**Three-phase motor starter with overload relay**

**Who needs it**
- Panel builders who fit 11 kW pumps, fans and saws. They need one unit that switches the motor from remote Start and Stop buttons and disconnects it when overloaded.
- After a supply loss the motor must stay off until someone presses Start.

**Product**
- A magnetic motor starter with an overload relay: open gear (IP00) for an earthed cabinet, to IEC 60947-4-1.

**Ratings**
- 400 V, 50 Hz, 25 A, duty AC-3; control supply 220 V, 50 Hz.
- Must close at 85 % of control voltage.
- Must withstand a 3 kA prospective fault behind 50 A fuses.
- At least 5.5 mm clearance between phases.
- At most 16 W of heat into the cabinet.

**Overload protection**
- Set by the fitter to the motor's current, 22 to 25 A.
- Class 10A: trips in 2 to 10 s at 7.2 times the setting.
- The setting must hold in cabinet air from -5 to +50 °C.
- Reset by hand, with one finger and at most 15 N. Holding the reset must not defeat a trip.

**Fit**
- Panel: four M5 screws on a 75 mm square.
- At most 105 mm wide, 160 mm long and 130 mm out from the panel, including internal leads.
- At most 1.5 kg.
- Power cables 4 to 6 mm²; control cables 0.75 to 2.5 mm².
- Main contacts can be inspected from the front with a screwdriver.

**Business**
- 50,000 a year.
- Factory cost at most €30.

**Design reasoning**

## What 11 kW asks of the starter

The current path carries 25 A all day and 7.2 × 25 = 180 A for some seconds with a stalled motor. The magnet must close at 187 V, hold without chatter on AC, and let go when the supply fails. The relay must tell 25 A from a modest overload, whatever the cabinet's temperature.

## Finding room for the relay

The contactor stands 116 mm off the panel on an 89 × 91 mm flange. The relay's case and lid are 23 mm deep, 32 mm with the fins round its control terminals.

| Choice | Taken | Alternative | Why it loses |
|---|---|---|---|
| Relay position | at the load end | in front | 116 + 32 = 148 mm, over 130 |
| | | at the side | 89 + 32 = 121 mm, over 105 |
| Contact motion | straight slide | hinged armature | hinged 30 mm from the bridge's middle, breaks 28 mm apart move 3.2 and 8.8 mm for a mean of 6 |
| Breaks per pole | two, 4 mm each | one of 8 mm | 10 mm of stroke with 2 mm wipe, and a flexible lead |
| Arc control | one steel U per break | stack of plates | more pieces in six places, against the €30 aim |
| Overload sensing | heated bimetal | electronics | needs current sensors and a supply, against the same aim |

Three copper links carry current from the contactor's load terminals into the relay. Their open forks let the relay slide off along the panel once its fixing screw and red lead are off and the clamps are slack.

## Six millimetres of stroke

The carrier moves 6 mm. Each bridge lands after 4 mm, and the last 2 mm compress its spring, which sets the contact force and allows for wear. The spring rate is 1.68 N/mm; compressed 5 mm, it gives 8.4 N per bridge, or 4.2 N per contact.

The copper bridge is 8 × 2 mm. Its guide hole leaves (8 - 4.3) × 2 = 7.4 mm², so 25 A means 3.4 A/mm². Silver-nickel tips, 8 mm across, take the arc.

Two return springs of 0.40 N/mm hold the carrier up with 2 × 7.5 × 0.40 = 6 N. The moving parts weigh about 2 N, so the contacts open on a horizontal panel too.

## A magnet that holds through zero

The coil has 2600 turns on a 16 × 18 mm leg. Peak flux density is 220 / (4.44 × 50 × 2600 × 288e-6) = 1.32 T, below hard saturation. Twice the stack would halve this, but adds about 0.32 kg of steel and 0.04 kg of copper and, with the longer housing, breaks the mass limit.

Closed, the springs push back with 10.8 + 3 × 8.4 + 4.1 = 40 N. The mean pull, B²A/4µ0 summed over the three legs, is about 190 N. It would still fall to zero twice a cycle, so copper shading rings delay part of the flux in the outer legs. The least pull that this leaves at 187 V has yet to be worked out against the 40 N. The centre leg is ground 0.15 mm short, so that residual flux doesn't hold the armature after switch-off.

A sponge cushion under the core takes the closing blow. One pin holds the armature and lets it tilt to meet the core.

## From 68 K to a released latch

Each bimetal strip is 1 mm thick, with 47.5 mm from root to slide. It bows 15e-6 × 47.5² / 1 = 0.034 mm/K, so 2.3 mm needs 68 K. Current through those 47.5 mm alone would make only 0.47 W at 25 A. A wound ribbon of 3.2 mm² and about 2.8 mΩ adds 25² × 0.0028 = 1.8 W.

The strips push one slide, whose calibrating screw draws a latch off a sprung plunger. The latch foot overlaps by 1 mm, 25 mm below its pivot; the screw acts 46.9 mm below it. Release therefore takes about 1.9 mm. The dial's eccentric shifts the pivot and changes this to about 1.4 to 2.3 mm. Flex and play add an estimated 0.7 mm, which calibration allows for.

The latch's blade is also bimetal. It moves away at 0.034 mm/K as the air warms, which cancels the strips' drift. From -5 to 50 °C the idle slide moves -0.85 to +1.0 mm; with 3.0 mm to trip, it stays inside its -1 to +4.5 mm travel.

The plunger opens the control contact. The reset button's own nose holds that contact open while it is pressed, so holding it can't keep a hot motor running.

## Materials and processes at 50,000 a year

| Pieces | Material | Process | What it asks |
|---|---|---|---|
| Base, body, carrier, relay case, lid | phenolic | compression moulding | draft, no snaps, threads moulded in where needed |
| Arc cover | melamine | compression moulding | resists tracking; vents formed by shut-offs |
| Core, armature | electrical steel | stamping, riveting, grinding | one outline per stack |
| Bobbin, latch, setting lever, plunger, button, dial | glass-filled PA6 | injection moulding | a gate on the parting |
| Trip slide | glass-filled PBT | injection moulding, tapping | a flat comb |
| Links, main bridges | copper | stamping | one thickness; links tinned |
| Terminals, fixed contacts | brass | stamping, tapping | drawn collars for thread depth |
| Clamps, bracket, chutes | steel | stamping, plating | bends clear of holes |
| Strips, compensator | bimetal | blanking, heat stabilising | blanks lie free in the oven |
| Heaters | CuNi6 | winding, spot welding | bare laps |
| Tips | silver-nickel | pressing, sintering | plain discs |

Small silver discs on copper and brass, and strip parts from dies, serve the cost aim. Screws, washers, the armature and pivot pins, rivets, sleeving, tape and 28 threaded inserts are bought to standard sizes.

## Building up from the panel

1. Screw the bracket and auxiliary contacts to the base. Add cushion, core, coil, retainers and return springs.
2. Pin the armature to the carrier, lower it in and fit the coil bars.
3. Screw on the body, then fixed contacts, bridges and springs, then the cover with its chutes.
4. Build the relay mostly from behind, with the dial, its scale and the motor clamps from above: slide, terminals, plunger, button, latch, setting lever, dial, then the three welded elements. Close the lid, calibrate under current and seal the screw.
5. Seat the relay on its bracket, clamp the links, screw the relay fast and connect the leads.

## Verdicts against the brief

| Target | Verdict |
|---|---|
| 105 × 160 × 130 mm | met: 94.5 × about 144 over the looped leads × 116 |
| 1.5 kg | met by estimate, 1.14 to 1.29 kg; to be weighed |
| 75 mm square, M5 | met: 5.5 mm holes |
| 400 V, 25 A AC-3 | to be tested |
| Closing at 85 % | to be tested, with a hot coil |
| Remote Start and Stop, off after supply loss | met in the circuit: Start goes across the contact that feeds the coil, and the springs open it; release against residual flux to be tested |
| 3 kA behind fuses | to be tested |
| 5.5 mm between phases | not shown: 7.4 mm between line clamps, but the path over the relay's 2 mm partitions must be worked out with 6 mm² clamped |
| 16 W | to be tested; estimate 14 W |
| 22 to 25 A setting | to be tested; estimate 21.3 to 25 A |
| Class 10A | to be tested; estimate 3.5 s |
| -5 to +50 °C | travel met; accuracy to be tested |
| Reset at most 15 N | to be tested; the springs need 8.4 N, friction comes on top |
| Reset can't defeat a trip | met: the pressed button holds the contact open |
| Cables | to be tested with stranded 6 mm², up to 3.3 mm across, which has about 3.1 mm beside the motor screws; if it won't enter, the motor clamps and the bays they fill must be made wider; control cables have 2.9 mm beside the corner-terminal screws |
| Inspection | met: two screws free the cover |
| 50,000 a year | not shown: mould cavities, cycle times and calibrating time have to be worked out |
| €30 | not costed; pieces, tooling and assembly need pricing before release |
| IEC 60947-4-1 | to be tested |

Three weak spots stay open. With a single slide, a lost phase doesn't hasten the trip; the buyer must say whether it should, which would take a second, differential slide. Friction in the trip chain affects the setting, so every relay needs calibration, and the scatter left after it must be measured. On a stalled motor at the top setting the ribbon reaches an estimated 340 °C, which is why its sleeve is glass and its case thermoset; how hot the case wall and the tinned link get is still to be calculated.

design.py (build123d, millimetres) builds the pieces and their assembly, and ends with product, the parts list, where each made piece names the folder of its shop programs. Its other words: bodies: what moves as one, the first standing still; joins: how the copies of a body hold; joints: a tree, each at 0 in the pose drawn; flexible: thin and springy; stops: copies that meet at the end of a range; followers: pushed along until they touch; springs: their two ends; order: each copy with the way it comes from, and how far; show: about six seconds of the product at work; stands: false if it is held, hung or bolted down; mounted: what a wall, door or bench holds; set: formed after fitting; in_place: wound, tied or threaded where it sits; limbs: a latch, tab or flap that bends as part of its piece; yearly: how many are made in a year; spec: the ratings, loads, sizes and flows of such a product; tools: tool points with their payload; harnesses: wires and cables with their ends, holds and runs, cut to length. Part 1 of 2:

FILE: design.py
"""Three-pole magnetic motor starter, 25 A, with a thermal overload relay on its load side."""
from math import cos, radians, sin, tan

from build123d import *


DRAFT = 1
UP = (Align.CENTER, Align.CENTER, Align.MIN)
DOWN = (Align.CENTER, Align.CENTER, Align.MAX)
CUT = Mode.SUBTRACT
SIDES = (-1, 1)

# Standard parts, by thread
HEAD = {2.5: (4.5, 1.8, 0.6), 3: (5.5, 2, 0.8), 4: (7, 2.6, 1.2), 5: (8.5, 3.3, 1.2)}  # ISO 1207: across, high, slot
LOCK = {4: (7, 1.2), 5: (8.8, 1.6)}  # DIN 7980: across, thick
WASHER_D, WASHER_T, CLOSE_HOLE, FREE_HOLE = 9, 0.8, 4.3, 4.5  # ISO 7089 and ISO 273, M4
CONICAL = (5.5, 3.2, 0.45)  # ribbed conical washer M3, drawn flat: outside, inside, thick
WAVE_H, CLIP_D, CLIP_T = 0.6, 3.2, 0.6  # wave spring as fitted, DIN 6799 clip
INSERT_D, INSERT_L = {2.5: 3.8, 3: 4.6, 4: 6}, 7.5  # DIN 16903, closed

# Base
FLANGE_X, FLANGE_Y, FLANGE_H = 44.5, 45.5, 8
MOUNT_PITCH, MOUNT_D = 75, 5.5  # panel face: ISO 273 holes for M5
BASE_H, FLOOR = 53, 4
WING_Y, TOWER_X, TOWER_Y = 31.3, 34.7, 34
ROOM_X, ROOM_Y, WING_ROOM_X = 31, 28.5, 38.5
WINDOW = [(16.5, BASE_H), (16.1, 33.5), (6.5, 22.5)]  # half width, height
PILLAR_X, PILLAR_H, PILLAR_ROOF = (14, 26), 28, 3.5
BODY_SCREW_X, BODY_SCREW_Y = 38.5, 25.5

# Magnet
STROKE, WIPE, AIR_GAP = 6, 2, 0.15
STACK, MAGNET_X, CENTRE_LEG, OUTER_LEG, YOKE = 18, 30, 16, 9, 10
CORE_Z, CORE_H, ARMATURE_H, CUSHION_T = 14, 31, 18, 3
CORE_EAR_X, CORE_EAR_Z, KEY_X = 40, (18, 27), 36
CORE_RIVETS = [(s * 25.5, z) for s in SIDES for z in (5, 21)]
PIN_Z, RIVET_HOLE = 13, 3.1
CHEEK_HOLE, CHEEK_HOLE_Z = 3.6, PIN_Z - ARMATURE_H + 0.2  # passes the spring pin unsqueezed; the armature floats 0.1
ARMATURE_RIVETS = [(s * 25.5, PIN_Z) for s in SIDES]
RING_W, RING_T, RING_SPAN, RING_SINK = 1.6, 1.5, 5.4, 2
BOBBIN_H, BOBBIN_WALL, BOBBIN_FLANGE, BOBBIN_PLAY = 28, 1.2, 1.5, 0.6
WINDING_BUILD, WRAP_T = 7.5, 0.25  # the winding keeps 4 from the outer legs
RETURN_Y = 17.5
CUSHION_Z = CORE_Z - 0.7 * CUSHION_T  # squeezed by 30 %, it holds the core up against its retainers with about 120 N
BOBBIN_Z = CORE_Z + YOKE
ARMATURE_Z = CORE_Z + CORE_H + STROKE
CARRIER_Z = ARMATURE_Z + ARMATURE_H

# Body and arc cover
PITCH = 22
POLES = (-PITCH, 0, PITCH)
BODY_H, BODY_FLANGE, DECK = 32, 7, 9
CHAMBER_Y, CHAMBER_H, PEDESTAL_Y = 20.7, 37, 44.5
COVER_H, BARRIER_H, EAR_T, COVER_SCREW_X = 26.5, 31, 5.5, 38
ARC_ROOM_X, ARC_ROOM_Y, ARC_ROOM_H, TONGUE_Y, TONGUE_H = 8.5, 22.5, 23.5, 30.5, 2.3
CHUTE_T, CHUTE_Y, CHUTE_BACK_Z = 0.8, 11, (6, 15)
VENT_W, VENT_Y, VENT_TOP, NICHE_W, NICHE_H = 2.8, 29.2, 22, 11.6, 11.8
DECK_Z = BASE_H + BODY_H
EAR_Z, RIM_GAP = CHAMBER_H - BODY_H, 0.2  # the cover seats on its ears, clear of the deck

# Main contacts
CONTACT_W, CONTACT_T, MAIN_SCREW_Y, MAIN_CLAMP_T = 10, 2, 38.7, 1.5
TIP_Y, TIP_H, FIXING_Y, BED_H = 14, 1.5, 28.5, 1
POST_X, POST_Y = 6.6, 4.8
GUIDE_D, GUIDE_L, GUIDE_HEAD, GUIDE_THREAD = 4, 11, (7.5, 2), 5
CONTACT_Z = DECK_Z + BED_H
BRIDGE_Z = CONTACT_Z + CONTACT_T + 2 * TIP_H + STROKE - WIPE

# Auxiliary contacts and coil terminals
PLATE_W, PLATE_T, CLAMP_T, CLAMP_W = 8, 1.5, 1, 8.5
AUX_Y, AUX_FIXING_X, AUX_TIP_X, SMALL_TIP_H, AUX_BRIDGE_T = 38, 19.4, 11.5, 1, 1
KNEE_X, TILT, SCREW_REACH = 24.2, 25, 4.8  # the corner terminals lean outward, so that a driver reaches the lower past the upper
AUX_Z = PILLAR_H + PLATE_T
AUX_BRIDGE_Z = AUX_Z + 2 * SMALL_TIP_H + STROKE - WIPE
ARM_X, ARCH_Y, ARM_Z = 4.5, 23.3, AUX_BRIDGE_Z - 9 - CARRIER_Z
BAR_Y, BAR_SCREW = (28.2, 31.4), (20.2, 25.2)

# Relay: x from the middle pole, y from the lid's joint, z from the underside
RELAY_AT = Vector(0, -52, 26)
CASE_X, CASE_H, FRONT, WALL, ROOF = (-22, 50), 70.5, -20.5, 2.5, 67.5
INNER = FRONT + WALL
RELAY_PITCH, BAY_W, BAY_Z = 14, 12, 63.5  # on 6 mm2 a clamp stays 1.4 under the partitions
RELAY_POLES = (-RELAY_PITCH, 0, RELAY_PITCH)
OUTPUT_Y, STRIP_SCREW, NECK_X, LIP, LIP_ANGLE = -9.5, (-2, 54), (-4.2, 1.4), 1.7, radians(35)
CONTROL = [(26.5, 46.5), (33, 23.5)]  # terminals 95 and 96: x, underside
CONTROL_Y, CONTROL_SCREW_UP, CONTROL_TIP_UP = -25.3, 11.5, 6
RELAY_SCREW, FIN_Y = (22, 18.5), -29.5
LID_SCREWS = [(-5.7, 15), (46, 42)]
EJECTOR_PADS = [(-15.5, 6), (23, 4.5), (45.5, 4.5)]
DIAL_X, DIAL_Y, DIAL_TURN, SCALE_Z, SCALE_T = 30, -7.5, 75, 70, 1
DIAL_Z = SCALE_Z + SCALE_T
SCALE = [(21.5, -0.2), (40.5, -0.2), (40.5, -13), (35, -13), (35, -17.5), (21.5, -17.5)]
BUTTON_X, BUTTON_TOP, BUTTON_TRAVEL, WELL_X, WELL_Y, WELL_Z = 40.5, 78.5, 4, 35, -13.5, 64
BRACKET_Z, BRACKET_T, BRACKET_SCREWS = 9, 2, [(-5, -39.5), (5, -39.5)]

# Thermal elements and trip mechanism
LINK_W, LINK_T, LINK_Y, LINK_SCREW, FORK_SLOT = 6, 1.5, -4.2, (-3.3, 44), 5.8
LINK_Z, FORK_Y = CONTACT_Z + CONTACT_T - RELAY_AT.Z, -MAIN_SCREW_Y - RELAY_AT.Y
STRIP_X, STRIP_Y, STRIP_W, STRIP_T, STRIP_ROOT, STRIP_LAP = 2.6, -11.5, 7, 1, 53, 6.5
LEG_X, LEG_Z, LEG_R, WEDGE = -5.35, (50.5, 61), 1.2, 0.03
SLEEVE_T, SLEEVE_TOP, BOW_Z = 0.3, STRIP_ROOT - 0.3, 27.2
RIBBON_W, RIBBON_T, HEATER_Z, HEATER_PITCH, HEATER_TURNS, HEATER_LAP = 4, 0.8, 49.5, 5, 4, 4
HEATER_R, HEATER_RUN = (STRIP_T + RIBBON_T) / 2 + SLEEVE_T, STRIP_W - 0.4
HALF_TURNS = [(HEATER_RUN, HEATER_R)] * (2 * HEATER_TURNS - 1) + [(HEATER_RUN + SLEEVE_T, HEATER_R - SLEEVE_T / 2)]
# At 20 C and 25 A the strips bow 2.3. By the dial, the latch lets go at 1.4 to 2.3 and flex and play add 0.7: 1.12 x 21.3 to 25 A.
SLIDE_Z, SLIDE_T, SLIDE_TRAVEL = 4.9, 1.2, (-1, 4.5)  # idle at -5 C: -0.9; tripping at 55 C: up to 4.2
TRIM_Z, TRIM_L, TRIM_OUT = 5.1, 6, 1.5  # calibrating screw M2
BLADE_X, BLADE_W, BLADE_T, BLADE_Z, BLADE_ROOT = 35.1, 7, 0.6, (3.5, 42), 37
LATCH_PIVOT, SETTING_PIVOT, LATCH_SPRING_Z, ECCENTRIC, ECCENTRIC_D = (39.5, 52), (29.5, 10.5), 46, 0.7, 2.4
PIVOT_D, PIVOT_L, CONTACT_SHANK = 2, 22, 2
SHELF_Z, LEDGE_Z, LEDGE, PLUNGER_JUMP, OVERTRAVEL, BUTTON_SPRING = 9.5, 27, 1, 3, 0.8, (44.6, -15.6, 47)
LEAF_T, CAM_Y, TRIP_ROOM_X, PLUNGER_Y, SPRING_PEG, SPRING_SINK = 0.25, -13, 22, -9, 2.8, 0.5
LEAF_Y = INNER + PLATE_T + 2 * SMALL_TIP_H
TRIP_TIP_Z = CONTROL[1][1] + CONTROL_TIP_UP

# Springs: wire, outside, active coils, free length, fitted length
RETURN_SPRING = (0.6, 8, 8, 24.5, CARRIER_Z - BOBBIN_Z - BOBBIN_H)
CONTACT_SPRING = (0.6, 5.8, 5.5, 12, GUIDE_L - CONTACT_T)
AUX_SPRING = (0.4, 5.4, 5, 13, GUIDE_L - AUX_BRIDGE_T)
RELAY_SPRING = (0.4, 4, 11, 17, 11)


def pm(half, middle=0):
    return middle - half, middle + half


def lean(height):
    return height * tan(radians(DRAFT))


def drafted(outline, span, axis="z", mode=Mode.ADD, draft=DRAFT):
    """Extrudes an outline along an axis from span[0] to span[1], narrowing by the draft."""
    plane, way = {"x": (Plane.YZ, 1), "y": (Plane.XZ, -1), "z": (Plane.XY, 1)}[axis]
    start, end = (way * s for s in span)
    face = outline.faces()[0]
    solid = Solid.extrude_taper(face, (0, 0, abs(end - start)), draft) if draft else Solid.extrude(face, (0, 0, abs(end - start)))
    return add(plane * Pos(0, 0, start) * (solid if end > start else solid.mirror(Plane.XY)), mode=mode)


def block(x, y, z, axis="z", r=0, mode=Mode.ADD, draft=DRAFT):
    """A drafted block between limits; it is widest at the first limit on its axis."""
    span, u, v = {"x": (x, y, z), "y": (y, x, z), "z": (z, x, y)}[axis]
    return prism([(u[0], v[0]), (u[1], v[0]), (u[1], v[1]), (u[0], v[1])], span, axis, r, mode, draft)


def box(x, y, z, axis="z", r=0, mode=Mode.ADD):
    return block(x, y, z, axis, r, mode, draft=0)


def prism(points, span, axis="z", r=0, mode=Mode.ADD, draft=DRAFT):
    anticlockwise = sum(a[0] * b[1] - a[1] * b[0] for a, b in zip(points, points[1:] + points[:1])) > 0
    with BuildSketch() as outline:
        Polygon(*(points if anticlockwise else points[::-1]), align=None)
        if r:
            fillet(outline.vertices(), r)
    return drafted(outline.sketch, span, axis, mode, draft)


def boss(at, d, span, axis="z", mode=Mode.ADD, draft=DRAFT):
    with BuildSketch() as outline:
        with Locations(at):
            Circle(d / 2)
    return drafted(outline.sketch, span, axis, mode, draft)


def bore(at, d, span, axis="z"):
    return boss(at, d, span, axis, CUT, draft=0)


def bent(middle, t, r, span, axis="x"):
    """A strip of thickness t along a middle line, with bends of inside radius r."""
    with BuildSketch() as section:
        with BuildLine():
            FilletPolyline(*middle, radius=r + t / 2)
        trace(line_width=t)
    return drafted(section.sketch, span, axis, draft=0)


def collar(at, faces=(PLATE_T, 0), d=4, axis="z", rise=1):
    """A tapped collar, drawn from a plate's first face to `rise` thicknesses beyond its second."""
    first, second = faces
    rim = second + rise * (second - first)
    boss(at, d + abs(second - first), (second, rim), axis, draft=0)
    bore(at, d, (first, rim), axis)


# Sizes that follow from the draft
BODY_X, BODY_Y = TOWER_X - lean(BASE_H), TOWER_Y - lean(BASE_H)
COVER_X, COVER_Y = BODY_X - lean(BODY_H), BODY_Y - lean(BODY_H)
DIAL_GROOVE = ROOF - lean(-DIAL_Y) - WAVE_H - DIAL_Z
LATCH_SPRING_X = TRIP_ROOM_X - SPRING_SINK + lean(-DIAL_Y)


# ---- Housing

def make_base():
    with BuildPart() as base:
        block(pm(FLANGE_X), pm(FLANGE_Y), (0, FLANGE_H), r=7)
        block(pm(FLANGE_X), pm(WING_Y), (0, BASE_H), r=5)
        block(pm(TOWER_X), pm(TOWER_Y), (0, BASE_H), r=2.5)
        block(pm(ROOM_X), pm(ROOM_Y), (BASE_H, FLOOR), r=2, mode=CUT)
        block(pm(WING_ROOM_X), pm(20), (BASE_H, FLOOR), r=2, mode=CUT)
        prism(WINDOW + [(-y, z) for y, z in WINDOW[::-1]], pm(FLANGE_X), "x", mode=CUT, draft=0)
        # cradle of the core
        block(pm(WING_ROOM_X), pm(STACK / 2 + 3.5), (FLOOR, CORE_Z + 2))
        with PolarLocations(0, 2):
            block((MAGNET_X - 1.5, WING_ROOM_X + 1), pm(STACK / 2 + 3), (CORE_Z, WINDOW[2][1]))
        block(pm(MAGNET_X + 0.35), pm(STACK / 2 + 0.35), (WINDOW[2][1], CUSHION_Z), mode=CUT)
        with GridLocations(MOUNT_PITCH, MOUNT_PITCH, 2, 2):
            boss((0, 0), MOUNT_D + 2 * lean(FLANGE_H), (FLANGE_H, 0), mode=CUT)
            with Locations((0, 0, FLANGE_H)):
                Cone(MOUNT_D / 2, MOUNT_D / 2 + 0.8, 0.8, align=DOWN, mode=CUT)
        block(pm(ARM_X + 0.8), pm(FLANGE_Y), (BASE_H, CARRIER_Z + ARM_Z - STROKE - 1), mode=CUT)  # guides of the carrier
        with PolarLocations(0, 2):
            for s in SIDES:
                boss((s * BAR_SCREW[0], BAR_SCREW[1]), 9, (FLOOR, BASE_H))  # post of the coil bar and its web
                block(pm(3.5, s * BAR_SCREW[0]), (BAR_SCREW[1], TOWER_Y - 1), (FLOOR, BASE_H))
                block([s * x for x in PILLAR_X], (ROOM_Y + 1, FLANGE_Y), (0, PILLAR_H))
                notch = [(KNEE_X - 0.5, PILLAR_H), (KNEE_X + 0.1, 26), (KNEE_X + 0.2, 22.5), (PILLAR_X[1], 20.5), (PILLAR_X[1], PILLAR_H)]
                prism([(s * x, z) for x, z in notch], (AUX_Y - PLATE_W / 2 - 0.3, FLANGE_Y), "y", mode=CUT, draft=0)  # clears the terminal screw
                boss((s * AUX_FIXING_X, AUX_Y), 8.2, (0, PILLAR_H - PILLAR_ROOF), mode=CUT)
                bore((s * AUX_FIXING_X, AUX_Y), CLOSE_HOLE, (0, PILLAR_H))
        block(pm(10.5), (-44.5, -ROOM_Y - 2), (FLANGE_H, BRACKET_Z))
        with Locations(*BASE_INSERTS):
            add(insert_room(4), mode=CUT)
        with Locations(*BAR_INSERTS):
            add(insert_room(3), mode=CUT)
    return base.part


def bar_rooms(mode):
    with PolarLocations(0, 2):
        block(pm(KNEE_X), (ROOM_Y - 2, BAR_Y[1] + 0.3), (0, PLATE_T + 0.2), mode=mode)
        for s in SIDES:
            block((s * (BAR_SCREW[0] - 3.8), s * (KNEE_X + 1)), (ROOM_Y - 2, PEDESTAL_Y + 1), (0, PLATE_T + 0.2), mode=mode)


def make_body():
    wing_x, bed = FLANGE_X - lean(BASE_H), BODY_H + BED_H
    with BuildPart() as body:
        block(pm(wing_x), pm(WING_Y - lean(BASE_H)), (0, BODY_FLANGE), r=4)
        block(pm(BODY_X), pm(BODY_Y), (0, BODY_H), r=3)
        block(pm(wing_x), pm(CHAMBER_Y), (0, CHAMBER_H))
        block(pm(COVER_X + 0.4), pm(BODY_Y), (CHAMBER_H, BODY_H), mode=CUT)
        with PolarLocations(0, 2):
            block(pm(39.5), (BODY_Y - 2.8, BODY_Y), (0, BODY_FLANGE - 1), r=1.3)  # guards between screws and coil terminals
        block(pm(ROOM_X), pm(ROOM_Y), (0, BODY_H - DECK), r=2, mode=CUT)
        with PolarLocations(0, 2):
            block((35, 41), pm(CHAMBER_Y - 3), (0, CHAMBER_H - DECK), r=1.5, mode=CUT)
            for x in POLES:
                block(pm(2.8, x), (BODY_Y - 2, PEDESTAL_Y), (0, bed))
                block(pm(CONTACT_W / 2 + 0.4, x), (TIP_Y - 5, COVER_Y), (BODY_H, bed))
                block(pm(CONTACT_W / 2, x), pm(2.9, MAIN_SCREW_Y), (bed, bed - 8), mode=CUT)
                block(pm(CONTACT_W / 2, x), pm(3.8, MAIN_SCREW_Y), (bed, bed - CONTACT_T - 0.3), mode=CUT)  # room for the collar
                for s in SIDES:  # ribs that keep the fixed contact straight
                    block(pm(0.9, x + s * (CONTACT_W / 2 + 1.1)), (TIP_Y - 5, ARC_ROOM_Y - 1), (BODY_H, bed + 1.5))
            block(pm(1.6, PITCH / 2), pm(TONGUE_Y + 0.3), (BODY_H, BODY_H - TONGUE_H - RIM_GAP), mode=CUT)  # groove between phases
        bar_rooms(CUT)
        for x in POLES:
            block(pm(POST_X + 0.2, x), pm(POST_Y + 0.2), (BODY_H - DECK, BODY_H), mode=CUT)
        with GridLocations(2 * BODY_SCREW_X, 2 * BODY_SCREW_Y, 2, 2):
            boss((0, 0), 4.6, (BODY_FLANGE, 0), mode=CUT)
        with Locations(*BODY_INSERTS):
            add(insert_room(4), mode=CUT)
    return body.part


def cover_openings(mode):
    """At each end of a pole: the vent, and the niche that keeps the contact's fixing screw out of the arc chamber."""
    with PolarLocations(0, 2):
        for x in POLES:
            block(pm(VENT_W / 2, x), (ARC_ROOM_Y - 2, VENT_Y), (0, VENT_TOP), mode=mode)
            block(pm(NICHE_W / 2, x), (FIXING_Y - 4, COVER_Y + 1), (0, NICHE_H), mode=mode)
            block(pm(NICHE_W / 2, x), (ARC_ROOM_Y - 2, FIXING_Y), (0, BED_H + CONTACT_T + 0.3), mode=mode)


def make_arc_cover():
    with BuildPart() as cover:
        block(pm(COVER_X), pm(COVER_Y), (0, COVER_H), r=2.5)
        fillet(cover.edges().group_by(Axis.Z)[-1], 1)
        with PolarLocations(0, 2):
            block((COVER_X - 0.3, FLANGE_X), pm(11), (0, EAR_Z), mode=CUT)
            prism([(COVER_X - 2, -10.5), (42.9, -7), (42.9, 7), (COVER_X - 2, 10.5)], (EAR_Z, EAR_Z + EAR_T), r=1.5)
            boss((COVER_SCREW_X, 0), 12, (COVER_H, EAR_Z + EAR_T), mode=CUT)
            boss((COVER_SCREW_X, 0), 4.6, (EAR_Z + EAR_T, EAR_Z), mode=CUT)
            for s in SIDES:  # phase barriers
                block(pm(1.7, s * PITCH / 2), (22, PEDESTAL_Y), (0, BARRIER_H))
            prism([(34.5, BARRIER_H), (PEDESTAL_Y, BARRIER_H - 6.5), (PEDESTAL_Y, BARRIER_H)], pm(PITCH), "x", mode=CUT, draft=0)
        for x in POLES:
            block(pm(ARC_ROOM_X, x), pm(ARC_ROOM_Y), (0, ARC_ROOM_H), r=1.5, mode=CUT)  # arc chamber
            for sx, sy in CORNERS:  # ribs that keep the arc chutes
                block(pm(1.4, x + sx * ARC_ROOM_X), pm(1.1, sy * (CHUTE_Y - 1.2)), (ARC_ROOM_H, 0))
            bore((x, 0), 9.5, (ARC_ROOM_H, COVER_H))
            bore((x, 0), 11, (COVER_H - 1.2, COVER_H))
            with PolarLocations(0, 2):  # a vent in a round-ended recess at each end
                with Locations(Pos(x, VENT_Y - 0.8, COVER_H) * Rot(DRAFT, 0, 0)):
                    prism([(-3.2, 4), (-2.9, -12.5), (2.9, -12.5), (3.2, 4)], (0, 5), "y", r=2.8, mode=CUT, draft=0)
        cover_openings(CUT)
        with GridLocations(52, 38, 2, 2):  # ejector pads
            bore((0, 0), 8, (COVER_H - 0.2, COVER_H))
        split(bisect_by=Plane.XY.offset(RIM_GAP))
        for s in SIDES:  # tongues between phases
            block(pm(1.3, s * PITCH / 2), pm(TONGUE_Y), (RIM_GAP, -TONGUE_H))
    return cover.part


def make_arc_chute():
    """A steel U round each break draws the arc in, splits and cools it. It wedges in the cover's draft and stands over the deck."""
    x, y = ARC_ROOM_X - lean(ARC_ROOM_H) + 0.02 - CHUTE_T / 2, ARC_ROOM_Y - 0.4 - CHUTE_T / 2
    with BuildPart() as chute:
        bent([(-x, TIP_Y), (-x, y), (x, y), (x, TIP_Y)], CHUTE_T, CHUTE_T, CHUTE_BACK_Z, "z")
        for s in SIDES:
            box(pm(CHUTE_T / 2, s * x), (CHUTE_Y, y - 2.2), (RIM_GAP, ARC_ROOM_H), "x", r=0.5)
    return chute.part


# ---- Magnet

def e_outline(height):
    """Half an E, legs up, from the middle of the yoke's back round to the middle of the centre leg."""
    inside = MAGNET_X - OUTER_LEG
    return [(0, 0), (MAGNET_X, 0), (MAGNET_X, height), (inside, height), (inside, YOKE), (CENTRE_LEG / 2, YOKE), (CENTRE_LEG / 2, height), (0, height)]


def make_core():
    with BuildPart() as core:
        with BuildSketch(Plane.XZ):
            Polygon(*e_outline(CORE_H), align=None)
            with Locations((MAGNET_X, CORE_EAR_Z[0])):
                Rectangle(CORE_EAR_X - MAGNET_X, CORE_EAR_Z[1] - CORE_EAR_Z[0], align=Align.MIN)
            with Locations((KEY_X, CORE_EAR_Z[1])):
                Rectangle(2.4, 3.4, mode=CUT)
            with Locations((MAGNET_X - RING_SPAN - RING_W / 2, CORE_H)):
                Rectangle(RING_W - 0.04, 2 * RING_SINK, mode=CUT)
            mirror(about=Plane.YZ)
            with Locations((0, CORE_H)):
                Rectangle(CENTRE_LEG, 2 * AIR_GAP, mode=CUT)
            with Locations(*CORE_RIVETS):
                Circle(RIVET_HOLE / 2, mode=CUT)
        extrude(amount=STACK / 2, both=True)
    return core.part


def make_armature():
    with BuildPart() as armature:
        with BuildSketch(Plane.XZ):
            Polygon(*[(x, ARMATURE_H - z) for x, z in e_outline(ARMATURE_H)[::-1]], align=None)
            mirror(about=Plane.YZ)
            with Locations(*ARMATURE_RIVETS):
                Circle(RIVET_HOLE / 2, mode=CUT)
            with Locations((0, PIN_Z)):
                Circle(1.5, mode=CUT)
        extrude(amount=STACK / 2, both=True)
    return armature.part


def make_shading_ring():
    with BuildPart() as ring:
        with BuildSketch():
            RectangleRounded(RING_SPAN + 2 * RING_W, STACK + 0.4 + 2 * RING_W, 1)
            Rectangle(RING_SPAN, STACK + 0.4, mode=CUT)
        extrude(amount=RING_T)
    return ring.part


def make_cushion():
    with BuildPart() as cushion:
        box(pm(MAGNET_X - 0.5), pm(STACK / 2 - 0.5), (0, CUSHION_T), r=2)
    return cushion.part


def make_core_retainer():
    with BuildPart() as retainer:
        box((-3.7, CORE_EAR_X - KEY_X), pm(STACK / 2 + 1.4), (0, 1.5))
        box(pm(1), pm(STACK / 2 + 1.4), (-1.5, 0))  # key
        for s in SIDES:
            box((-3.7, CORE_EAR_X - KEY_X), pm(0.6, s * (STACK / 2 + 0.8)), (-1.5, 0))
        block((-3.7, 7.5), pm(7.5), (1.5, 3.8), r=1)
        block((-3.7, -1.5), pm(6), (1.5, BASE_H - CORE_Z - CORE_EAR_Z[1]))  # bears under the body
    return retainer.part


BOBBIN_TUBE = (CENTRE_LEG + BOBBIN_PLAY + 2 * BOBBIN_WALL, STACK + BOBBIN_PLAY + 2 * BOBBIN_WALL)


def make_bobbin():
    with BuildPart() as bobbin:
        with BuildSketch():
            RectangleRounded(*BOBBIN_TUBE, BOBBIN_WALL)
        extrude(amount=BOBBIN_H)
        for end, inner in ((0, BOBBIN_FLANGE), (BOBBIN_H, BOBBIN_H - BOBBIN_FLANGE)):
            block(pm(MAGNET_X - OUTER_LEG - 0.5), pm(22), (inner, end), r=7)
            block(pm((CENTRE_LEG + BOBBIN_PLAY) / 2), pm((STACK + BOBBIN_PLAY) / 2), (end, BOBBIN_H / 2), mode=CUT, draft=0.5)
        for s in SIDES:
            boss((0, s * RETURN_Y), 6, (BOBBIN_H, BOBBIN_H + 2))
    return bobbin.part


def make_coil_layer(inside, outside):
    with BuildPart() as layer:
        with BuildSketch():
            for build, mode in ((outside, Mode.ADD), (inside, CUT)):
                RectangleRounded(*(side + 2 * build for side in BOBBIN_TUBE), BOBBIN_WALL + build, mode=mode)
        extrude(amount=BOBBIN_H - 2 * BOBBIN_FLANGE)
    return layer.part


def make_winding():
    return make_coil_layer(0, WINDING_BUILD)


def make_coil_wrap():
    """Insulates the winding and anchors its two leads."""
    return make_coil_layer(WINDING_BUILD, WINDING_BUILD + WRAP_T)


# ---- Contacts

def make_carrier(drilled=True):
    top, seat, aux_seat = DECK_Z - DECK - CARRIER_Z, BRIDGE_Z - CARRIER_Z, AUX_BRIDGE_Z - CARRIER_Z
    with BuildPart() as carrier:
        block(pm(7.7), pm(ROOM_Y - 0.8), (ARM_Z, top))  # arch over the coil
        block(pm(MAGNET_X), pm(ARCH_Y), (ARM_Z, 0), mode=CUT)
        block(pm(MAGNET_X - 0.5), pm(6), (0, top))
        with PolarLocations(0, 2):
            block(pm(6.8), (STACK / 2 + 0.2, STACK / 2 + 3.9), (0, -10.3))  # cheek
            boss((0, RETURN_Y), 6, (0, -3))
            block(pm(ARM_X), (ARCH_Y + 1, AUX_Y - PLATE_W / 2), (ARM_Z, aux_seat + 4))
            block(pm(ARM_X), (ARCH_Y + 1, AUX_Y + ARM_X), (ARM_Z, aux_seat))
        for x in POLES:
            block(pm(POST_X, x), pm(POST_Y), (top, seat + 4))
            block(pm(PLATE_W / 2 + 0.3, x), pm(POST_Y + 1), (seat + 4, seat), mode=CUT)
        if drilled:
            bore((0, CHEEK_HOLE_Z), CHEEK_HOLE, pm(ROOM_Y), "y")
        with Locations(*CARRIER_INSERTS):
            add(insert_room(3), mode=CUT)
    return carrier.part


def make_fixed_contact():
    with BuildPart() as contact:
        box(pm(CONTACT_W / 2), (-4.5, MAIN_SCREW_Y - TIP_Y + 5.5), (0, CONTACT_T), r=1.5)
        bore((0, FIXING_Y - TIP_Y), FREE_HOLE, (0, CONTACT_T))
        collar((0, MAIN_SCREW_Y - TIP_Y), (CONTACT_T, 0), 5)
    return contact.part


def make_main_bridge():
    with BuildPart() as bridge:
        with BuildSketch() as outline:
            Rectangle(PLATE_W, 2 * TIP_Y)
            with GridLocations(0, 2 * TIP_Y - 2, 1, 2):
                Rectangle(CONTACT_W + 1, 11)
            fillet(outline.vertices(), 0.7)
            Circle(CLOSE_HOLE / 2, mode=CUT)
        extrude(amount=CONTACT_T)
    return bridge.part


def make_tip(d, h):
    with BuildPart() as tip:
        Cylinder(d / 2, h, align=UP)
        chamfer(tip.edges().group_by(Axis.Z)[-1], 0.3)
    return tip.part


def make_main_tip():
    return make_tip(8, TIP_H)


def make_small_tip():
    return make_tip(4, SMALL_TIP_H)


def make_guide_pin():
    with BuildPart() as pin:
        Cylinder(1.5, GUIDE_THREAD, align=DOWN)  # M3
        Cylinder(GUIDE_D / 2, GUIDE_L, align=UP)
        with Locations((0, 0, GUIDE_L + GUIDE_HEAD[1])):
            Cylinder(GUIDE_HEAD[0] / 2, GUIDE_HEAD[1], align=DOWN)
            Box(GUIDE_HEAD[0], 0.8, 0.9, align=DOWN, mode=CUT)
    return pin.part


def leaning(side=1):
    """The top of a corner terminal at its screw, seen from the middle of its row at the plate's underside."""
    return Pos(side * KNEE_X, 0, PLATE_T / 2) * Rot(0, side * TILT, 0) * Pos(side * SCREW_REACH, 0, PLATE_T / 2)


def corner_terminal(side=1):
    length, angle = SCREW_REACH + 4.2, radians(TILT)
    middle = [(KNEE_X - 3, 0), (KNEE_X, 0), (KNEE_X + length * cos(angle), -length * sin(angle))]
    bent([(side * x, z + PLATE_T / 2) for x, z in middle], PLATE_T, 1.2, pm(PLATE_W / 2), "y")
    with Locations(leaning(side)):
        collar((0, 0), (0, -PLATE_T))


def make_aux_contact():
    with BuildPart() as plate:
        box((AUX_TIP_X - 3.5, KNEE_X - 1), pm(PLATE_W / 2), (0, PLATE_T), r=1)
        corner_terminal()
        collar((AUX_FIXING_X, 0), (0, PLATE_T))
    return plate.part


def make_aux_bridge():
    with BuildPart() as bridge:
        with BuildSketch():
            SlotCenterToCenter(2 * AUX_TIP_X, 5.5)
            RectangleRounded(2 * ARM_X + 1, PLATE_W, 0.6)
            Circle(CLOSE_HOLE / 2, mode=CUT)
            with GridLocations(2 * AUX_TIP_X, 0, 2, 1):
                Circle(CONTACT_SHANK / 2, mode=CUT)
        extrude(amount=AUX_BRIDGE_T)
    return bridge.part


def make_coil_bar():
    """Joins one end of the coil to a terminal at each corner."""
    x, y = BAR_SCREW
    with BuildPart() as bar:
        box(pm(x), BAR_Y, (0, PLATE_T))
        for s in SIDES:
            box(pm(3.3, s * x), (y - 3.3, AUX_Y + PLATE_W / 2), (0, PLATE_T), r=1.5)
            bore((s * x, y), 3.2, (0, PLATE_T))
            with Locations((0, AUX_Y)):
                corner_terminal(s)
    return bar.part


def make_main_clamp():
    x, z = CONTACT_W / 2 + 0.8 + MAIN_CLAMP_T / 2, MAIN_CLAMP_T / 2
    with BuildPart() as clamp:
        bent([(-x, -4), (-x, z), (x, z), (x, -4)], MAIN_CLAMP_T, 0.8, pm(3.5), "y")
        box(pm(CONTACT_W / 2), pm(5.5), (0, MAIN_CLAMP_T), r=1)
        bore((0, 0), 5.3, (0, MAIN_CLAMP_T))
    return clamp.part


def make_aux_clamp():
    y = CLAMP_W / 2 + 0.7 + CLAMP_T / 2
    with BuildPart() as clamp:
        box(pm(CLAMP_W / 2), pm(CLAMP_W / 2), (0, CLAMP_T), r=0.6)
        bent([(3, CLAMP_T / 2), (y, CLAMP_T / 2), (y, -3.5)], CLAMP_T, 0.6, pm(3))
        bore((0, 0), CLOSE_HOLE, (0, CLAMP_T))
    return clamp.part


def make_relay_clamp():
    lip, angle = 2, radians(25)
    with BuildPart() as clamp:
        bent([(-4, CLAMP_T / 2), (4.6, CLAMP_T / 2), (4.6 + lip * cos(angle), CLAMP_T / 2 - lip * sin(angle))], CLAMP_T, 1, pm(CLAMP_W / 2))
        bore((0, 0), CLOSE_HOLE, (0, CLAMP_T))
    return clamp.part


def make_motor_clamp():
    """Fills its bay, so that it can't turn; its turned-down sides keep the conductor against the screw."""
    half = [(4, CLAMP_T / 2), (4 + LIP * cos(LIP_ANGLE), CLAMP_T / 2 - LIP * sin(LIP_ANGLE))]
    with BuildPart() as clamp:
        bent([(-x, z) for x, z in half[::-1]] + half, CLAMP_T, 0.6, (-5.5, 4.2), "y")
        bore((0, 0), CLOSE_HOLE, (0, CLAMP_T))
    return clamp.part


def make_bracket():
    """Origin: where the relay's lid and the foot's underside meet."""
    screw, head = [(x, z + RELAY_AT.Z - BRACKET_Z) for x, z in (RELAY_SCREW, LID_SCREWS[0])]
    with BuildPart() as bracket:
        bent([(14.7, BRACKET_T / 2), (BRACKET_T / 2, BRACKET_T / 2), (BRACKET_T / 2, 30)], BRACKET_T, 1.5, pm(9.5))
        box((-12, RELAY_SCREW[0] + 4.5), (0, BRACKET_T), (25, 40), "y", r=2)
        collar(screw, (0, BRACKET_T), axis="y", rise=0.8)
        bore(head, 6, (0, BRACKET_T), "y")  # a lid screw's head stands in it and stops the relay turning
        for x, y in BRACKET_SCREWS:
            bore((x, y - RELAY_AT.Y - WALL), FREE_HOLE, (0, BRACKET_T))
    return bracket.part


# ---- Overload relay

def top_openings(mode):
    """What opens to the top of the relay case: terminal bays, the scale's seat and the dial's bearing."""
    for x in RELAY_POLES:
        block(pm(BAY_W / 2, x), (FRONT - 4, -WALL), (CASE_H, BAY_Z + PLATE_T), mode=mode)
        block(pm(BAY_W / 2, x), (INNER - 0.15, -WALL), (CASE_H, BAY_Z), mode=mode)
    prism(SCALE, (CASE_H, SCALE_Z), mode=mode, draft=0)
    boss((DIAL_X, DIAL_Y), 4.2, (SCALE_Z, ROOF - 1), mode=mode, draft=0)
    with BuildSketch() as sweep_of_lug:  # its ends stop the dial
        with Locations((DIAL_X, DIAL_Y)):
            Polygon((0, 0), *[(6 * sin(radians(a)), -6 * cos(radians(a))) for a in (-DIAL_TURN, 0, DIAL_TURN)], align=None)
            with PolarLocations(3, 2, -90 - DIAL_TURN, 4 * DIAL_TURN):
                Rectangle(6, 1.6)
            Circle(3.8, mode=Mode.INTERSECT)
    drafted(sweep_of_lug.sketch, (SCALE_Z, SCALE_Z - 1.2), mode=mode, draft=0)


def pole_chamber():
    """Takes a welded element from behind: its pad slides onto two ledges, and its leg wedges between two flanks without play."""
    block(pm(BAY_W / 2), (0, INNER), (WALL, BAY_Z - 1.7), "y", mode=CUT)
    left, right = LEG_X + WEDGE, STRIP_X + STRIP_T / 2 - LEG_R + (LEG_R + PLATE_T) * tan(radians(22.5)) - WEDGE
    prism([(left, INNER), (left - 0.7, INNER + 1.4), (left - 0.7, INNER)], (LEG_Z[0], BAY_Z - 1), draft=0)
    prism([(right, INNER), (right + 3, INNER + 3), (right + 3, INNER)], (LEG_Z[0], BAY_Z - 1), draft=0)
    block((NECK_X[0] - 0.4, LINK_W / 2 + 0.3), (0, INNER), (LEG_Z[1], BAY_Z + 1), "y", mode=CUT, draft=0.5)
    box(pm(BAY_W / 2 - 0.1), (0, -WALL - 0.2), (BAY_Z, BAY_Z + PLATE_T + 0.3), mode=CUT)
    x, z = LINK_SCREW
    boss(LINK_SCREW, 6.5, (INNER, LINK_Y), "y", draft=0.5)  # post of the link and its web
    block((-BAY_W / 2 - 0.5, x), (INNER, LINK_Y), pm(2.8, z), "y", draft=0.5)


def trim_hole(mode):  # passes the calibrating key
    boss((DIAL_Y, TRIM_Z), 3, (CASE_X[1] + 1, CASE_X[1] - WALL - 0.5), "x", mode)


def make_relay_case():
    left, right = CASE_X
    with BuildPart() as case:
        block(CASE_X, (0, FRONT), (0, CASE_H + 1), "y")
        split(bisect_by=Plane.XY.offset(CASE_H), keep=Keep.BOTTOM)
        # ribs, fins and pads of the front
        for x in (left + lean(-FRONT) + 0.9, -RELAY_PITCH / 2, RELAY_PITCH / 2):
            box(pm(0.9, x), (FRONT, FRONT - 2.5), (44, CASE_H))
        edge = right - lean(-FRONT)
        prism([(32.5, 51), (35, 51), (35, 55), (edge - 2.5, 55), (edge - 2.5, 30), (edge, 30), (edge, CASE_H), (35, CASE_H), (35, 67), (32.5, 67)], (FRONT, FRONT - 1.5), "y", draft=0)
        block((BUTTON_X + 2.2, BUTTON_X + 5.5), (WELL_Y + 0.3, -0.2), (CASE_H, CASE_H + 1.2))
        block((19.8, 22), (FRONT, FIN_Y), (24, 63), "y")
        prism([(27, 16.7), (edge, 16.7), (edge, 32.5), (edge - 2, 32.5), (edge - 2, 18.7), (40, 18.7), (40, 52), (38, 52), (38, 18.7), (27, 18.7)], (FRONT, FIN_Y), "y")
        prism([(FRONT - 1, 63), (FIN_Y, 53.5), (FIN_Y, 63)], (19, 23), "x", mode=CUT, draft=0)
        prism([(FIN_Y + 3, 52), (FIN_Y, 50), (FIN_Y, 52)], (37, 41), "x", mode=CUT, draft=0)
        boss(SETTING_PIVOT, 6, (FRONT, FRONT - 2), "y")
        for (x, z), s in zip(CONTROL, SIDES):  # a ledge on the fin and a corbel bear the screwdriver's push
            block((x + s * 3, x + s * 5.5), (FRONT, CONTROL_Y - 3), (z - 5, z), "y", draft=0.5)
            block((x - s * 3, x - s * 4.6), (FRONT, CONTROL_Y + 2.5), (z - 5, z), "y", draft=0.5)
        for at in EJECTOR_PADS:
            bore(at, 6, (FRONT, FRONT + 0.2), "y")
        # chambers
        for x in RELAY_POLES:
            with Locations((x, 0)):
                pole_chamber()
        prism([(TRIP_ROOM_X, WALL), (right - WALL, WALL), (right - WALL, WELL_Z - 2), (35.5, WELL_Z - 2), (35.5, ROOF), (TRIP_ROOM_X, ROOF)], (0, INNER), "y", mode=CUT)
        block((TRIP_ROOM_X - SPRING_SINK, TRIP_ROOM_X + 1), (0, DIAL_Y - 2.2), pm(2.3, LATCH_SPRING_Z), "y", mode=CUT)  # seats the latch's spring
        trim_hole(CUT)
        boss(LID_SCREWS[0], 7.4, (INNER, 0), "y", draft=0.5)
        block((BUTTON_X + 1.7, right - 1), (INNER, 0), (LID_SCREWS[1][1] - 4, BUTTON_SPRING[2]), "y", draft=0.5)  # seats the button's spring
        boss(RELAY_SCREW, 7.7, (INNER, 0), "y", draft=0.5)
        boss(SETTING_PIVOT, 6, (INNER, -8.3), "y")
        box((SETTING_PIVOT[0], BLADE_X), pm(BLADE_W / 2 + 0.5, DIAL_Y), pm(3, SETTING_PIVOT[1]), mode=CUT)  # the compensator swings here
        block((34.5, 37.5), (INNER, DIAL_Y - 3.8), (44, 48), "y")  # keeps the latch on its stub
        block((36.8, BUTTON_X - 1.7), (INNER, CAM_Y), (39.5, 48), "y")  # guides the button
        near, far = pm(2.15, BUTTON_X)  # the plunger's guide and shelf
        prism([(36.6, SHELF_Z - 2), (right - 1, SHELF_Z - 2), (right - 1, 24), (far, 24), (far, SHELF_Z), (near, SHELF_Z), (near, 22), (36.6, 22)], (INNER, 0), "y", draft=0.5)
        block((33.3, 37), (INNER, -12), (WELL_Z - 2, ROOF + 1), "y")
        block((left + 3, 23), (0, INNER), (SLIDE_Z - 0.3, SLIDE_Z + SLIDE_T + 0.3), "y", mode=CUT, draft=0.5)
        # the button's well and the slot by which its stem goes in
        block((WELL_X, edge - 2), (FRONT - 2, WELL_Y), (WELL_Z, CASE_H + 2), "y", mode=CUT)
        block(pm(1.85, BUTTON_X), (0, INNER), (WELL_Z - 3, CASE_H + 2), "y", mode=CUT, draft=0.5)
        fillet(case.edges().filter_by(Axis.X).filter_by_position(Axis.X, edge - 2, edge).filter_by_position(Axis.Z, SCALE_Z, CASE_H).sort_by(Axis.Y)[0], 1.4)
        top_openings(CUT)
        for x in RELAY_POLES:
            bore((x + STRIP_SCREW[0], STRIP_SCREW[1]), 3.2, (FRONT, INNER), "y")
        for x, z in CONTROL:
            box(pm(PLATE_W / 2 + 0.15, x), (FRONT, INNER), (z, z + PLATE_T + 1.3), mode=CUT)
            box(pm(2.9, x), (FRONT, INNER), (z - PLATE_T - 0.2, z), mode=CUT)  # passes the collar
            bore((x, z + CONTROL_SCREW_UP), 3.2, (FRONT, INNER), "y")
        boss(RELAY_SCREW, 4.7, (0, FRONT), "y", mode=CUT, draft=0.5)
        bore(SETTING_PIVOT, PIVOT_D + 0.2, (FRONT - 2, 0), "y")
        with Locations(*CASE_INSERTS):
            add(insert_room(3), mode=CUT)
        with Locations(*LINK_INSERTS):
            add(insert_room(2.5), mode=CUT)
    return case.part


def make_relay_lid():
    with BuildPart() as lid:
        block(CASE_X, (0, WALL), (0, CASE_H), "y")
        block(pm(1.65, BUTTON_X), (0, WELL_Y - 0.3), (WELL_Z - 2, SCALE_Z), "y", draft=0.5)  # closes the stem's slot
        block((BUTTON_X + 0.2, BUTTON_X + 1.65), (0, WELL_Y), (SCALE_Z - 1, CASE_H), "y", draft=0.5)
        block((BUTTON_X, BUTTON_X + 3), (0, CAM_Y + 0.2), (35, 37.7), "y")  # backs the button
        box(pm(2, BUTTON_X), (0, -3), (LEDGE_Z + 3 + PLUNGER_JUMP, 36))  # stops the plunger
        for x, fork in zip(RELAY_POLES, POLES):
            box(pm(BAY_W / 2 - 0.2, x), (0, -1.5), (22, 26))  # spigot
            block(pm(BAY_W / 2 - 0.3, x), (0, OUTPUT_Y + 4.4), (BAY_Z + 0.3, BAY_Z + PLATE_T + 0.15), "y", draft=0.5)  # closes the bay's floor
            for s in SIDES:  # ribs keep the link from turning on its screw
                block(pm(0.9, x + s * (LINK_W / 2 + 1)), (0, LINK_Y), (LINK_Z - 7, LINK_Z - 2), "y", draft=0.5)
            slot = min(x - LINK_W / 2, fork - CONTACT_W / 2) - 0.3, max(x + LINK_W / 2, fork + CONTACT_W / 2) + 0.3
            box(slot, (0, WALL), (LINK_Z - 0.3, LINK_Z + LINK_T + 0.3), mode=CUT)  # passes the fork and lets warm air out
        for at in LID_SCREWS:
            bore(at, 3.4, (0, WALL), "y")
        bore(RELAY_SCREW, FREE_HOLE, (0, WALL), "y")
    return lid.part


def make_output_terminal():
    """Its leg is screwed to the case and carries the strip on a flange, which is set to a gauge to match the three poles."""
    leg, flange = INNER + PLATE_T / 2 - OUTPUT_Y, STRIP_X + (STRIP_T + PLATE_T) / 2
    low, high = (z - BAY_Z for z in LEG_Z)
    with BuildPart() as terminal:
        bent([(-4, PLATE_T / 2), (leg, PLATE_T / 2), (leg, high)], PLATE_T, LEG_R, NECK_X)
        bent([(LEG_X, leg), (flange, leg), (flange, STRIP_Y + STRIP_W / 2 - OUTPUT_Y)], PLATE_T, LEG_R, (STRIP_ROOT - BAY_Z, high), "z")
        box((LEG_X, NECK_X[1]), pm(PLATE_T / 2, leg), (low, high), "y", r=0.8)
        box(pm(BAY_W / 2 - 0.25), pm(4.2), (0, PLATE_T), r=0.8)
        collar((0, 0))
        collar((STRIP_SCREW[0], STRIP_SCREW[1] - BAY_Z), pm(PLATE_T / 2, leg), 3, "y", 0.8)
    return terminal.part


def make_control_terminal():
    leg = INNER + PLATE_T / 2 - CONTROL_Y
    with BuildPart() as terminal:
        bent([(-4.2, PLATE_T / 2), (leg, PLATE_T / 2), (leg, CONTROL_SCREW_UP + 3.5)], PLATE_T, 1.2, pm(PLATE_W / 2))
        collar((0, 0))
        bore((0, CONTROL_SCREW_UP), 3, pm(PLATE_T, leg), "y")  # tapped M3
    return terminal.part


def make_contact_leaf():
    """Moving contact 95-96, soft-soldered to the upper terminal; bent 5 degrees further than it sits. Origin: under its tip."""
    x, z = CONTROL[0][0] - CONTROL[1][0], CONTROL[0][1] - CONTROL[1][1]
    step = 2 * SMALL_TIP_H
    with BuildPart() as leaf:
        bent([(LEAF_T / 2 - step, z + 3), (LEAF_T / 2 - step, z - 3.5), (LEAF_T / 2, z - 3.5 - step), (LEAF_T / 2, -3)], LEAF_T, 1, pm(12))
        prism([(x - 3, z + 3), (x - 3, 10), (-3, 3), (-3, -3), (3, -3), (4.5, -1.5), (9, -1.5), (9, 1.5), (4.5, 1.5), (x + 3, 12), (x + 3, z + 3)], pm(3), "y", r=0.5, mode=Mode.INTERSECT, draft=0)
        bore((0, 0), CONTACT_SHANK, (0, LEAF_T), "y")
    return leaf.part


def make_contact_rivet(grip):
    with BuildPart() as rivet:
        add(make_small_tip())
        Cylinder(CONTACT_SHANK / 2, grip, align=DOWN)
        with Locations((0, 0, -grip)):
            Cylinder(1.5, 0.6, align=DOWN)
    return rivet.part


def make_bimetal():
    """Bows 0.034 a kelvin at the slide. Origin: on its middle line, level with the underside of the case."""
    with BuildPart() as strip:
        box(pm(STRIP_T / 2), pm(STRIP_W / 2), (BLADE_Z[0], STRIP_ROOT + STRIP_LAP), "x", r=0.6)
    return strip.part


def make_sleeve():
    """Glass braid without adhesive, cut back where the heater is welded on. Origin as the strip's."""
    weld = HEATER_Z - HEATER_TURNS * HEATER_PITCH
    with BuildPart() as sleeve:
        with BuildSketch(Plane.XY.offset(weld)):
            SlotCenterToCenter(HEATER_RUN, STRIP_T + 2 * SLEEVE_T, rotation=90)
            Rectangle(STRIP_T, STRIP_W, mode=CUT)
        extrude(amount=SLEEVE_TOP - weld)
        box((0, STRIP_T), pm(STRIP_W), (weld, weld + RIBBON_W / 2 + 0.8), mode=CUT)
    return sleeve.part


def half_turn(run, radius):
    """Along the sleeve's +x face and round its front edge; the lead is drawn in the bend alone."""
    y = HEATER_RUN / 2 - run
    with BuildPart() as ribbon:
        with BuildLine() as path:
            Helix(HEATER_PITCH, HEATER_PITCH / 2, radius, (HEATER_R - radius, y, 0), (0, 0, -1))
        with BuildSketch(Plane.XZ.offset(-y)):
            with Locations((HEATER_R, 0)):
                Rectangle(RIBBON_T, RIBBON_W)
        sweep(path=path.wire().rotate(Axis((HEATER_R - radius, y, 0), (0, 0, 1)), 180), is_frenet=True)
        box(pm(RIBBON_T / 2, HEATER_R), (y, HEATER_RUN / 2), pm(RIBBON_W / 2))
    return ribbon.part


def make_heater():
    """Ribbon wound tight on the sleeve. Its tail meets the link beside the strip's root, where nothing moves; its end lies on the bare strip."""
    tail = LINK_Y - RIBBON_T / 2 - STRIP_Y
    with BuildPart() as heater:
        bent([(-HEATER_LAP, tail), (HEATER_R, tail), (HEATER_R, HEATER_RUN / 2)], RIBBON_T, HEATER_R - RIBBON_T / 2, pm(RIBBON_W / 2), "z")
        for k, sizes in enumerate(HALF_TURNS):
            with Locations(turned(0, 0, -k * HEATER_PITCH / 2, 180 * k)):
                add(half_turn(*sizes))
        box(pm(RIBBON_T / 2, HEATER_R - SLEEVE_T), pm(HEATER_RUN / 2, SLEEVE_T), pm(RIBBON_W / 2, -HEATER_TURNS * HEATER_PITCH))
    return heater.part


def make_link(pole):
    """Its foot is screwed to the case; its fork slides under the slackened clamp. Origin: the underside, at the lid's joint."""
    x, half, leg = POLES[pole] - RELAY_POLES[pole], LINK_W / 2, LINK_Y + LINK_T / 2
    screw_x, screw_z = LINK_SCREW[0], LINK_SCREW[1] - LINK_Z
    with BuildPart() as link:
        bent([(1, LINK_T / 2), (leg, LINK_T / 2), (leg, screw_z)], LINK_T, 1.2, pm(half))
        box((screw_x - 2.5, half), pm(LINK_T / 2, leg), pm(3, screw_z), "y", r=1)
        bore((screw_x, screw_z), 2.6, pm(LINK_T, leg), "y")
        left, right = pm(CONTACT_W / 2, x)
        prism([(-half, 1), (half, 1), (right, FORK_Y - 6), (right, FORK_Y + 4), (left, FORK_Y + 4), (left, FORK_Y - 6)], (0, LINK_T), draft=0)
        box(pm(FORK_SLOT / 2, x), (FORK_Y - FORK_SLOT / 2, FORK_Y + 8), (0, LINK_T), r=2.8, mode=CUT)
    return link.part


def make_trip_slide(tapped=True):
    """A comb: any one strip moves it toward -x, and the calibrating screw in its last tooth draws the compensator along."""
    back, ahead = SLIDE_TRAVEL
    with BuildPart() as slide:
        box((RELAY_POLES[0] - BAY_W / 2 + 0.3 + ahead, CASE_X[1] - WALL - 0.35 + back), (INNER + 0.25, -0.25), (0, SLIDE_T))
        for x in RELAY_POLES:
            box((x + STRIP_X - STRIP_T / 2, x + STRIP_X + ahead - back + 0.6), (STRIP_Y - STRIP_W / 2 - 0.5, 0), (0, SLIDE_T), mode=CUT)
        tip, axis = BLADE_X + BLADE_T / 2, TRIM_Z - SLIDE_Z
        box((BLADE_X - 5.5, CASE_X[1]), (DIAL_Y - BLADE_W / 2 - 0.5, 0), (0, SLIDE_T), mode=CUT)
        box((tip + TRIM_OUT, tip + TRIM_L), (INNER + 1, -0.25), (0, SLIDE_T))
        box((tip + TRIM_OUT, tip + TRIM_L), pm(2.5, DIAL_Y), pm(2.1, axis))
        if tapped:
            bore((DIAL_Y, axis), 2, (tip, tip + TRIM_L), "x")
    return slide.part


def make_compensator():
    """Bows 0.034 a kelvin the way the strips do, and so cancels the room's temperature."""
    with BuildPart() as blade:
        box(pm(BLADE_T / 2), pm(BLADE_W / 2), (0, BLADE_ROOT - BLADE_Z[0] - 1), "x", r=0.5)
        box(pm(BLADE_T / 2), pm(2.5), (0, BLADE_Z[1] - BLADE_Z[0]), "x", r=0.5)
        bore((0, BLADE_Z[1] - BLADE_Z[0] - 2.5), 2, pm(BLADE_T), "x")  # keys it in the latch
    return blade.part

def make_latch():
    """Origin: its pivot. The foot stands on the plunger's ledge, nearly under the pivot."""
    x, z = LATCH_PIVOT
    toe, foot, back = BUTTON_X - 2 + LEDGE - x, LEDGE_Z - z, LATCH_SPRING_X + RELAY_SPRING[4] - x
    outline = [(toe, foot), (toe, -4), (3, -2), (3, 2), (1.5, 3.2), (-2, 3.2), (back, -3), (back, BLADE_ROOT - z), (toe - 2.5, BLADE_ROOT - z), (toe - 2, foot)]
    with BuildPart() as latch:
        for s in SIDES:
            prism(outline, (0, s * 3.5), "y", draft=0.5)
            prism([(back + 2, -4), (-3, -2), (-1, -3.5), (3, -3.5), (3, -13), (-2.4, -13), (-2.4, -9), (back + 2, -8)], (s * 3.5, s * 1.2), "y", mode=CUT)
        boss((0, LATCH_SPRING_Z - z), SPRING_PEG, (back + 1, back - 3), "x", draft=0)
        bore((0, 0), 3.2, pm(3.5), "y")
        with Locations(COMPENSATOR):
            add(make_compensator(), mode=CUT)
    return latch.part


def make_setting_lever():
    """Origin: its pivot. The dial's eccentric bears on its pad and so shifts the latch's pivot."""
    x, z = LATCH_PIVOT[0] - SETTING_PIVOT[0], LATCH_PIVOT[1] - SETTING_PIVOT[1]
    pad = DIAL_X - ECCENTRIC_D / 2 - SETTING_PIVOT[0]
    with BuildPart() as lever:
        prism([(-2, 0), (2, 0), (3, z - 9), (x + 3, z - 3), (x + 3, z + 3), (pad, z + 10.5), (pad - 2.5, z + 10.5), (pad - 2.5, z), (-2, z - 9)], (-0.3, -3), "y", draft=0)
        boss((0, 0), 6, (-0.3, -8), "y")
        box((0, 3), pm(BLADE_W / 2 + 0.5, DIAL_Y), pm(3), mode=CUT)  # the compensator swings here
        boss((x, z), 5, (-3, DIAL_Y + 3.7), "y")
        boss((x, z), 3, (-3, DIAL_Y - 2.5), "y", draft=0)
        boss((x, z), 3, (DIAL_Y - 2.5, DIAL_Y - 3.5), "y", draft=30)  # leads into the latch
        block((pad - 2.5, pad), (-3, DIAL_Y - 2.5), (z + 6, z + 10.5), "y", draft=0.5)
        bore((0, 0), PIVOT_D - 0.05, (0, -8), "y")
    return lever.part


def make_plunger():
    """Jumps up when the latch lets go, and its nose lifts the contact leaf. Origin: on the case's axes, under its middle."""
    front, nose, seat, feet = INNER + 0.25, TRIP_TIP_Z - 1.6, SHELF_Z + RELAY_SPRING[4], SHELF_Z + OVERTRAVEL
    with BuildPart() as plunger:
        prism([(front, feet), (-11.5, feet), (-11.5, seat), (-6.5, seat), (-6.5, feet), (-0.25, feet), (-0.25, LEDGE_Z + 3), (-11, LEDGE_Z + 3), (-11, nose - 4), (CAM_Y, nose - 4), (CAM_Y, nose - 2), (CAM_Y - 2, nose), (front, nose)], pm(2), "x", draft=0)
        box((-2, LEDGE - 1.4), (-11, 0), (LEDGE_Z, LEDGE_Z + 3), mode=CUT)
        boss((0, PLUNGER_Y), SPRING_PEG, (seat, seat - 4), draft=0)
    return plunger.part
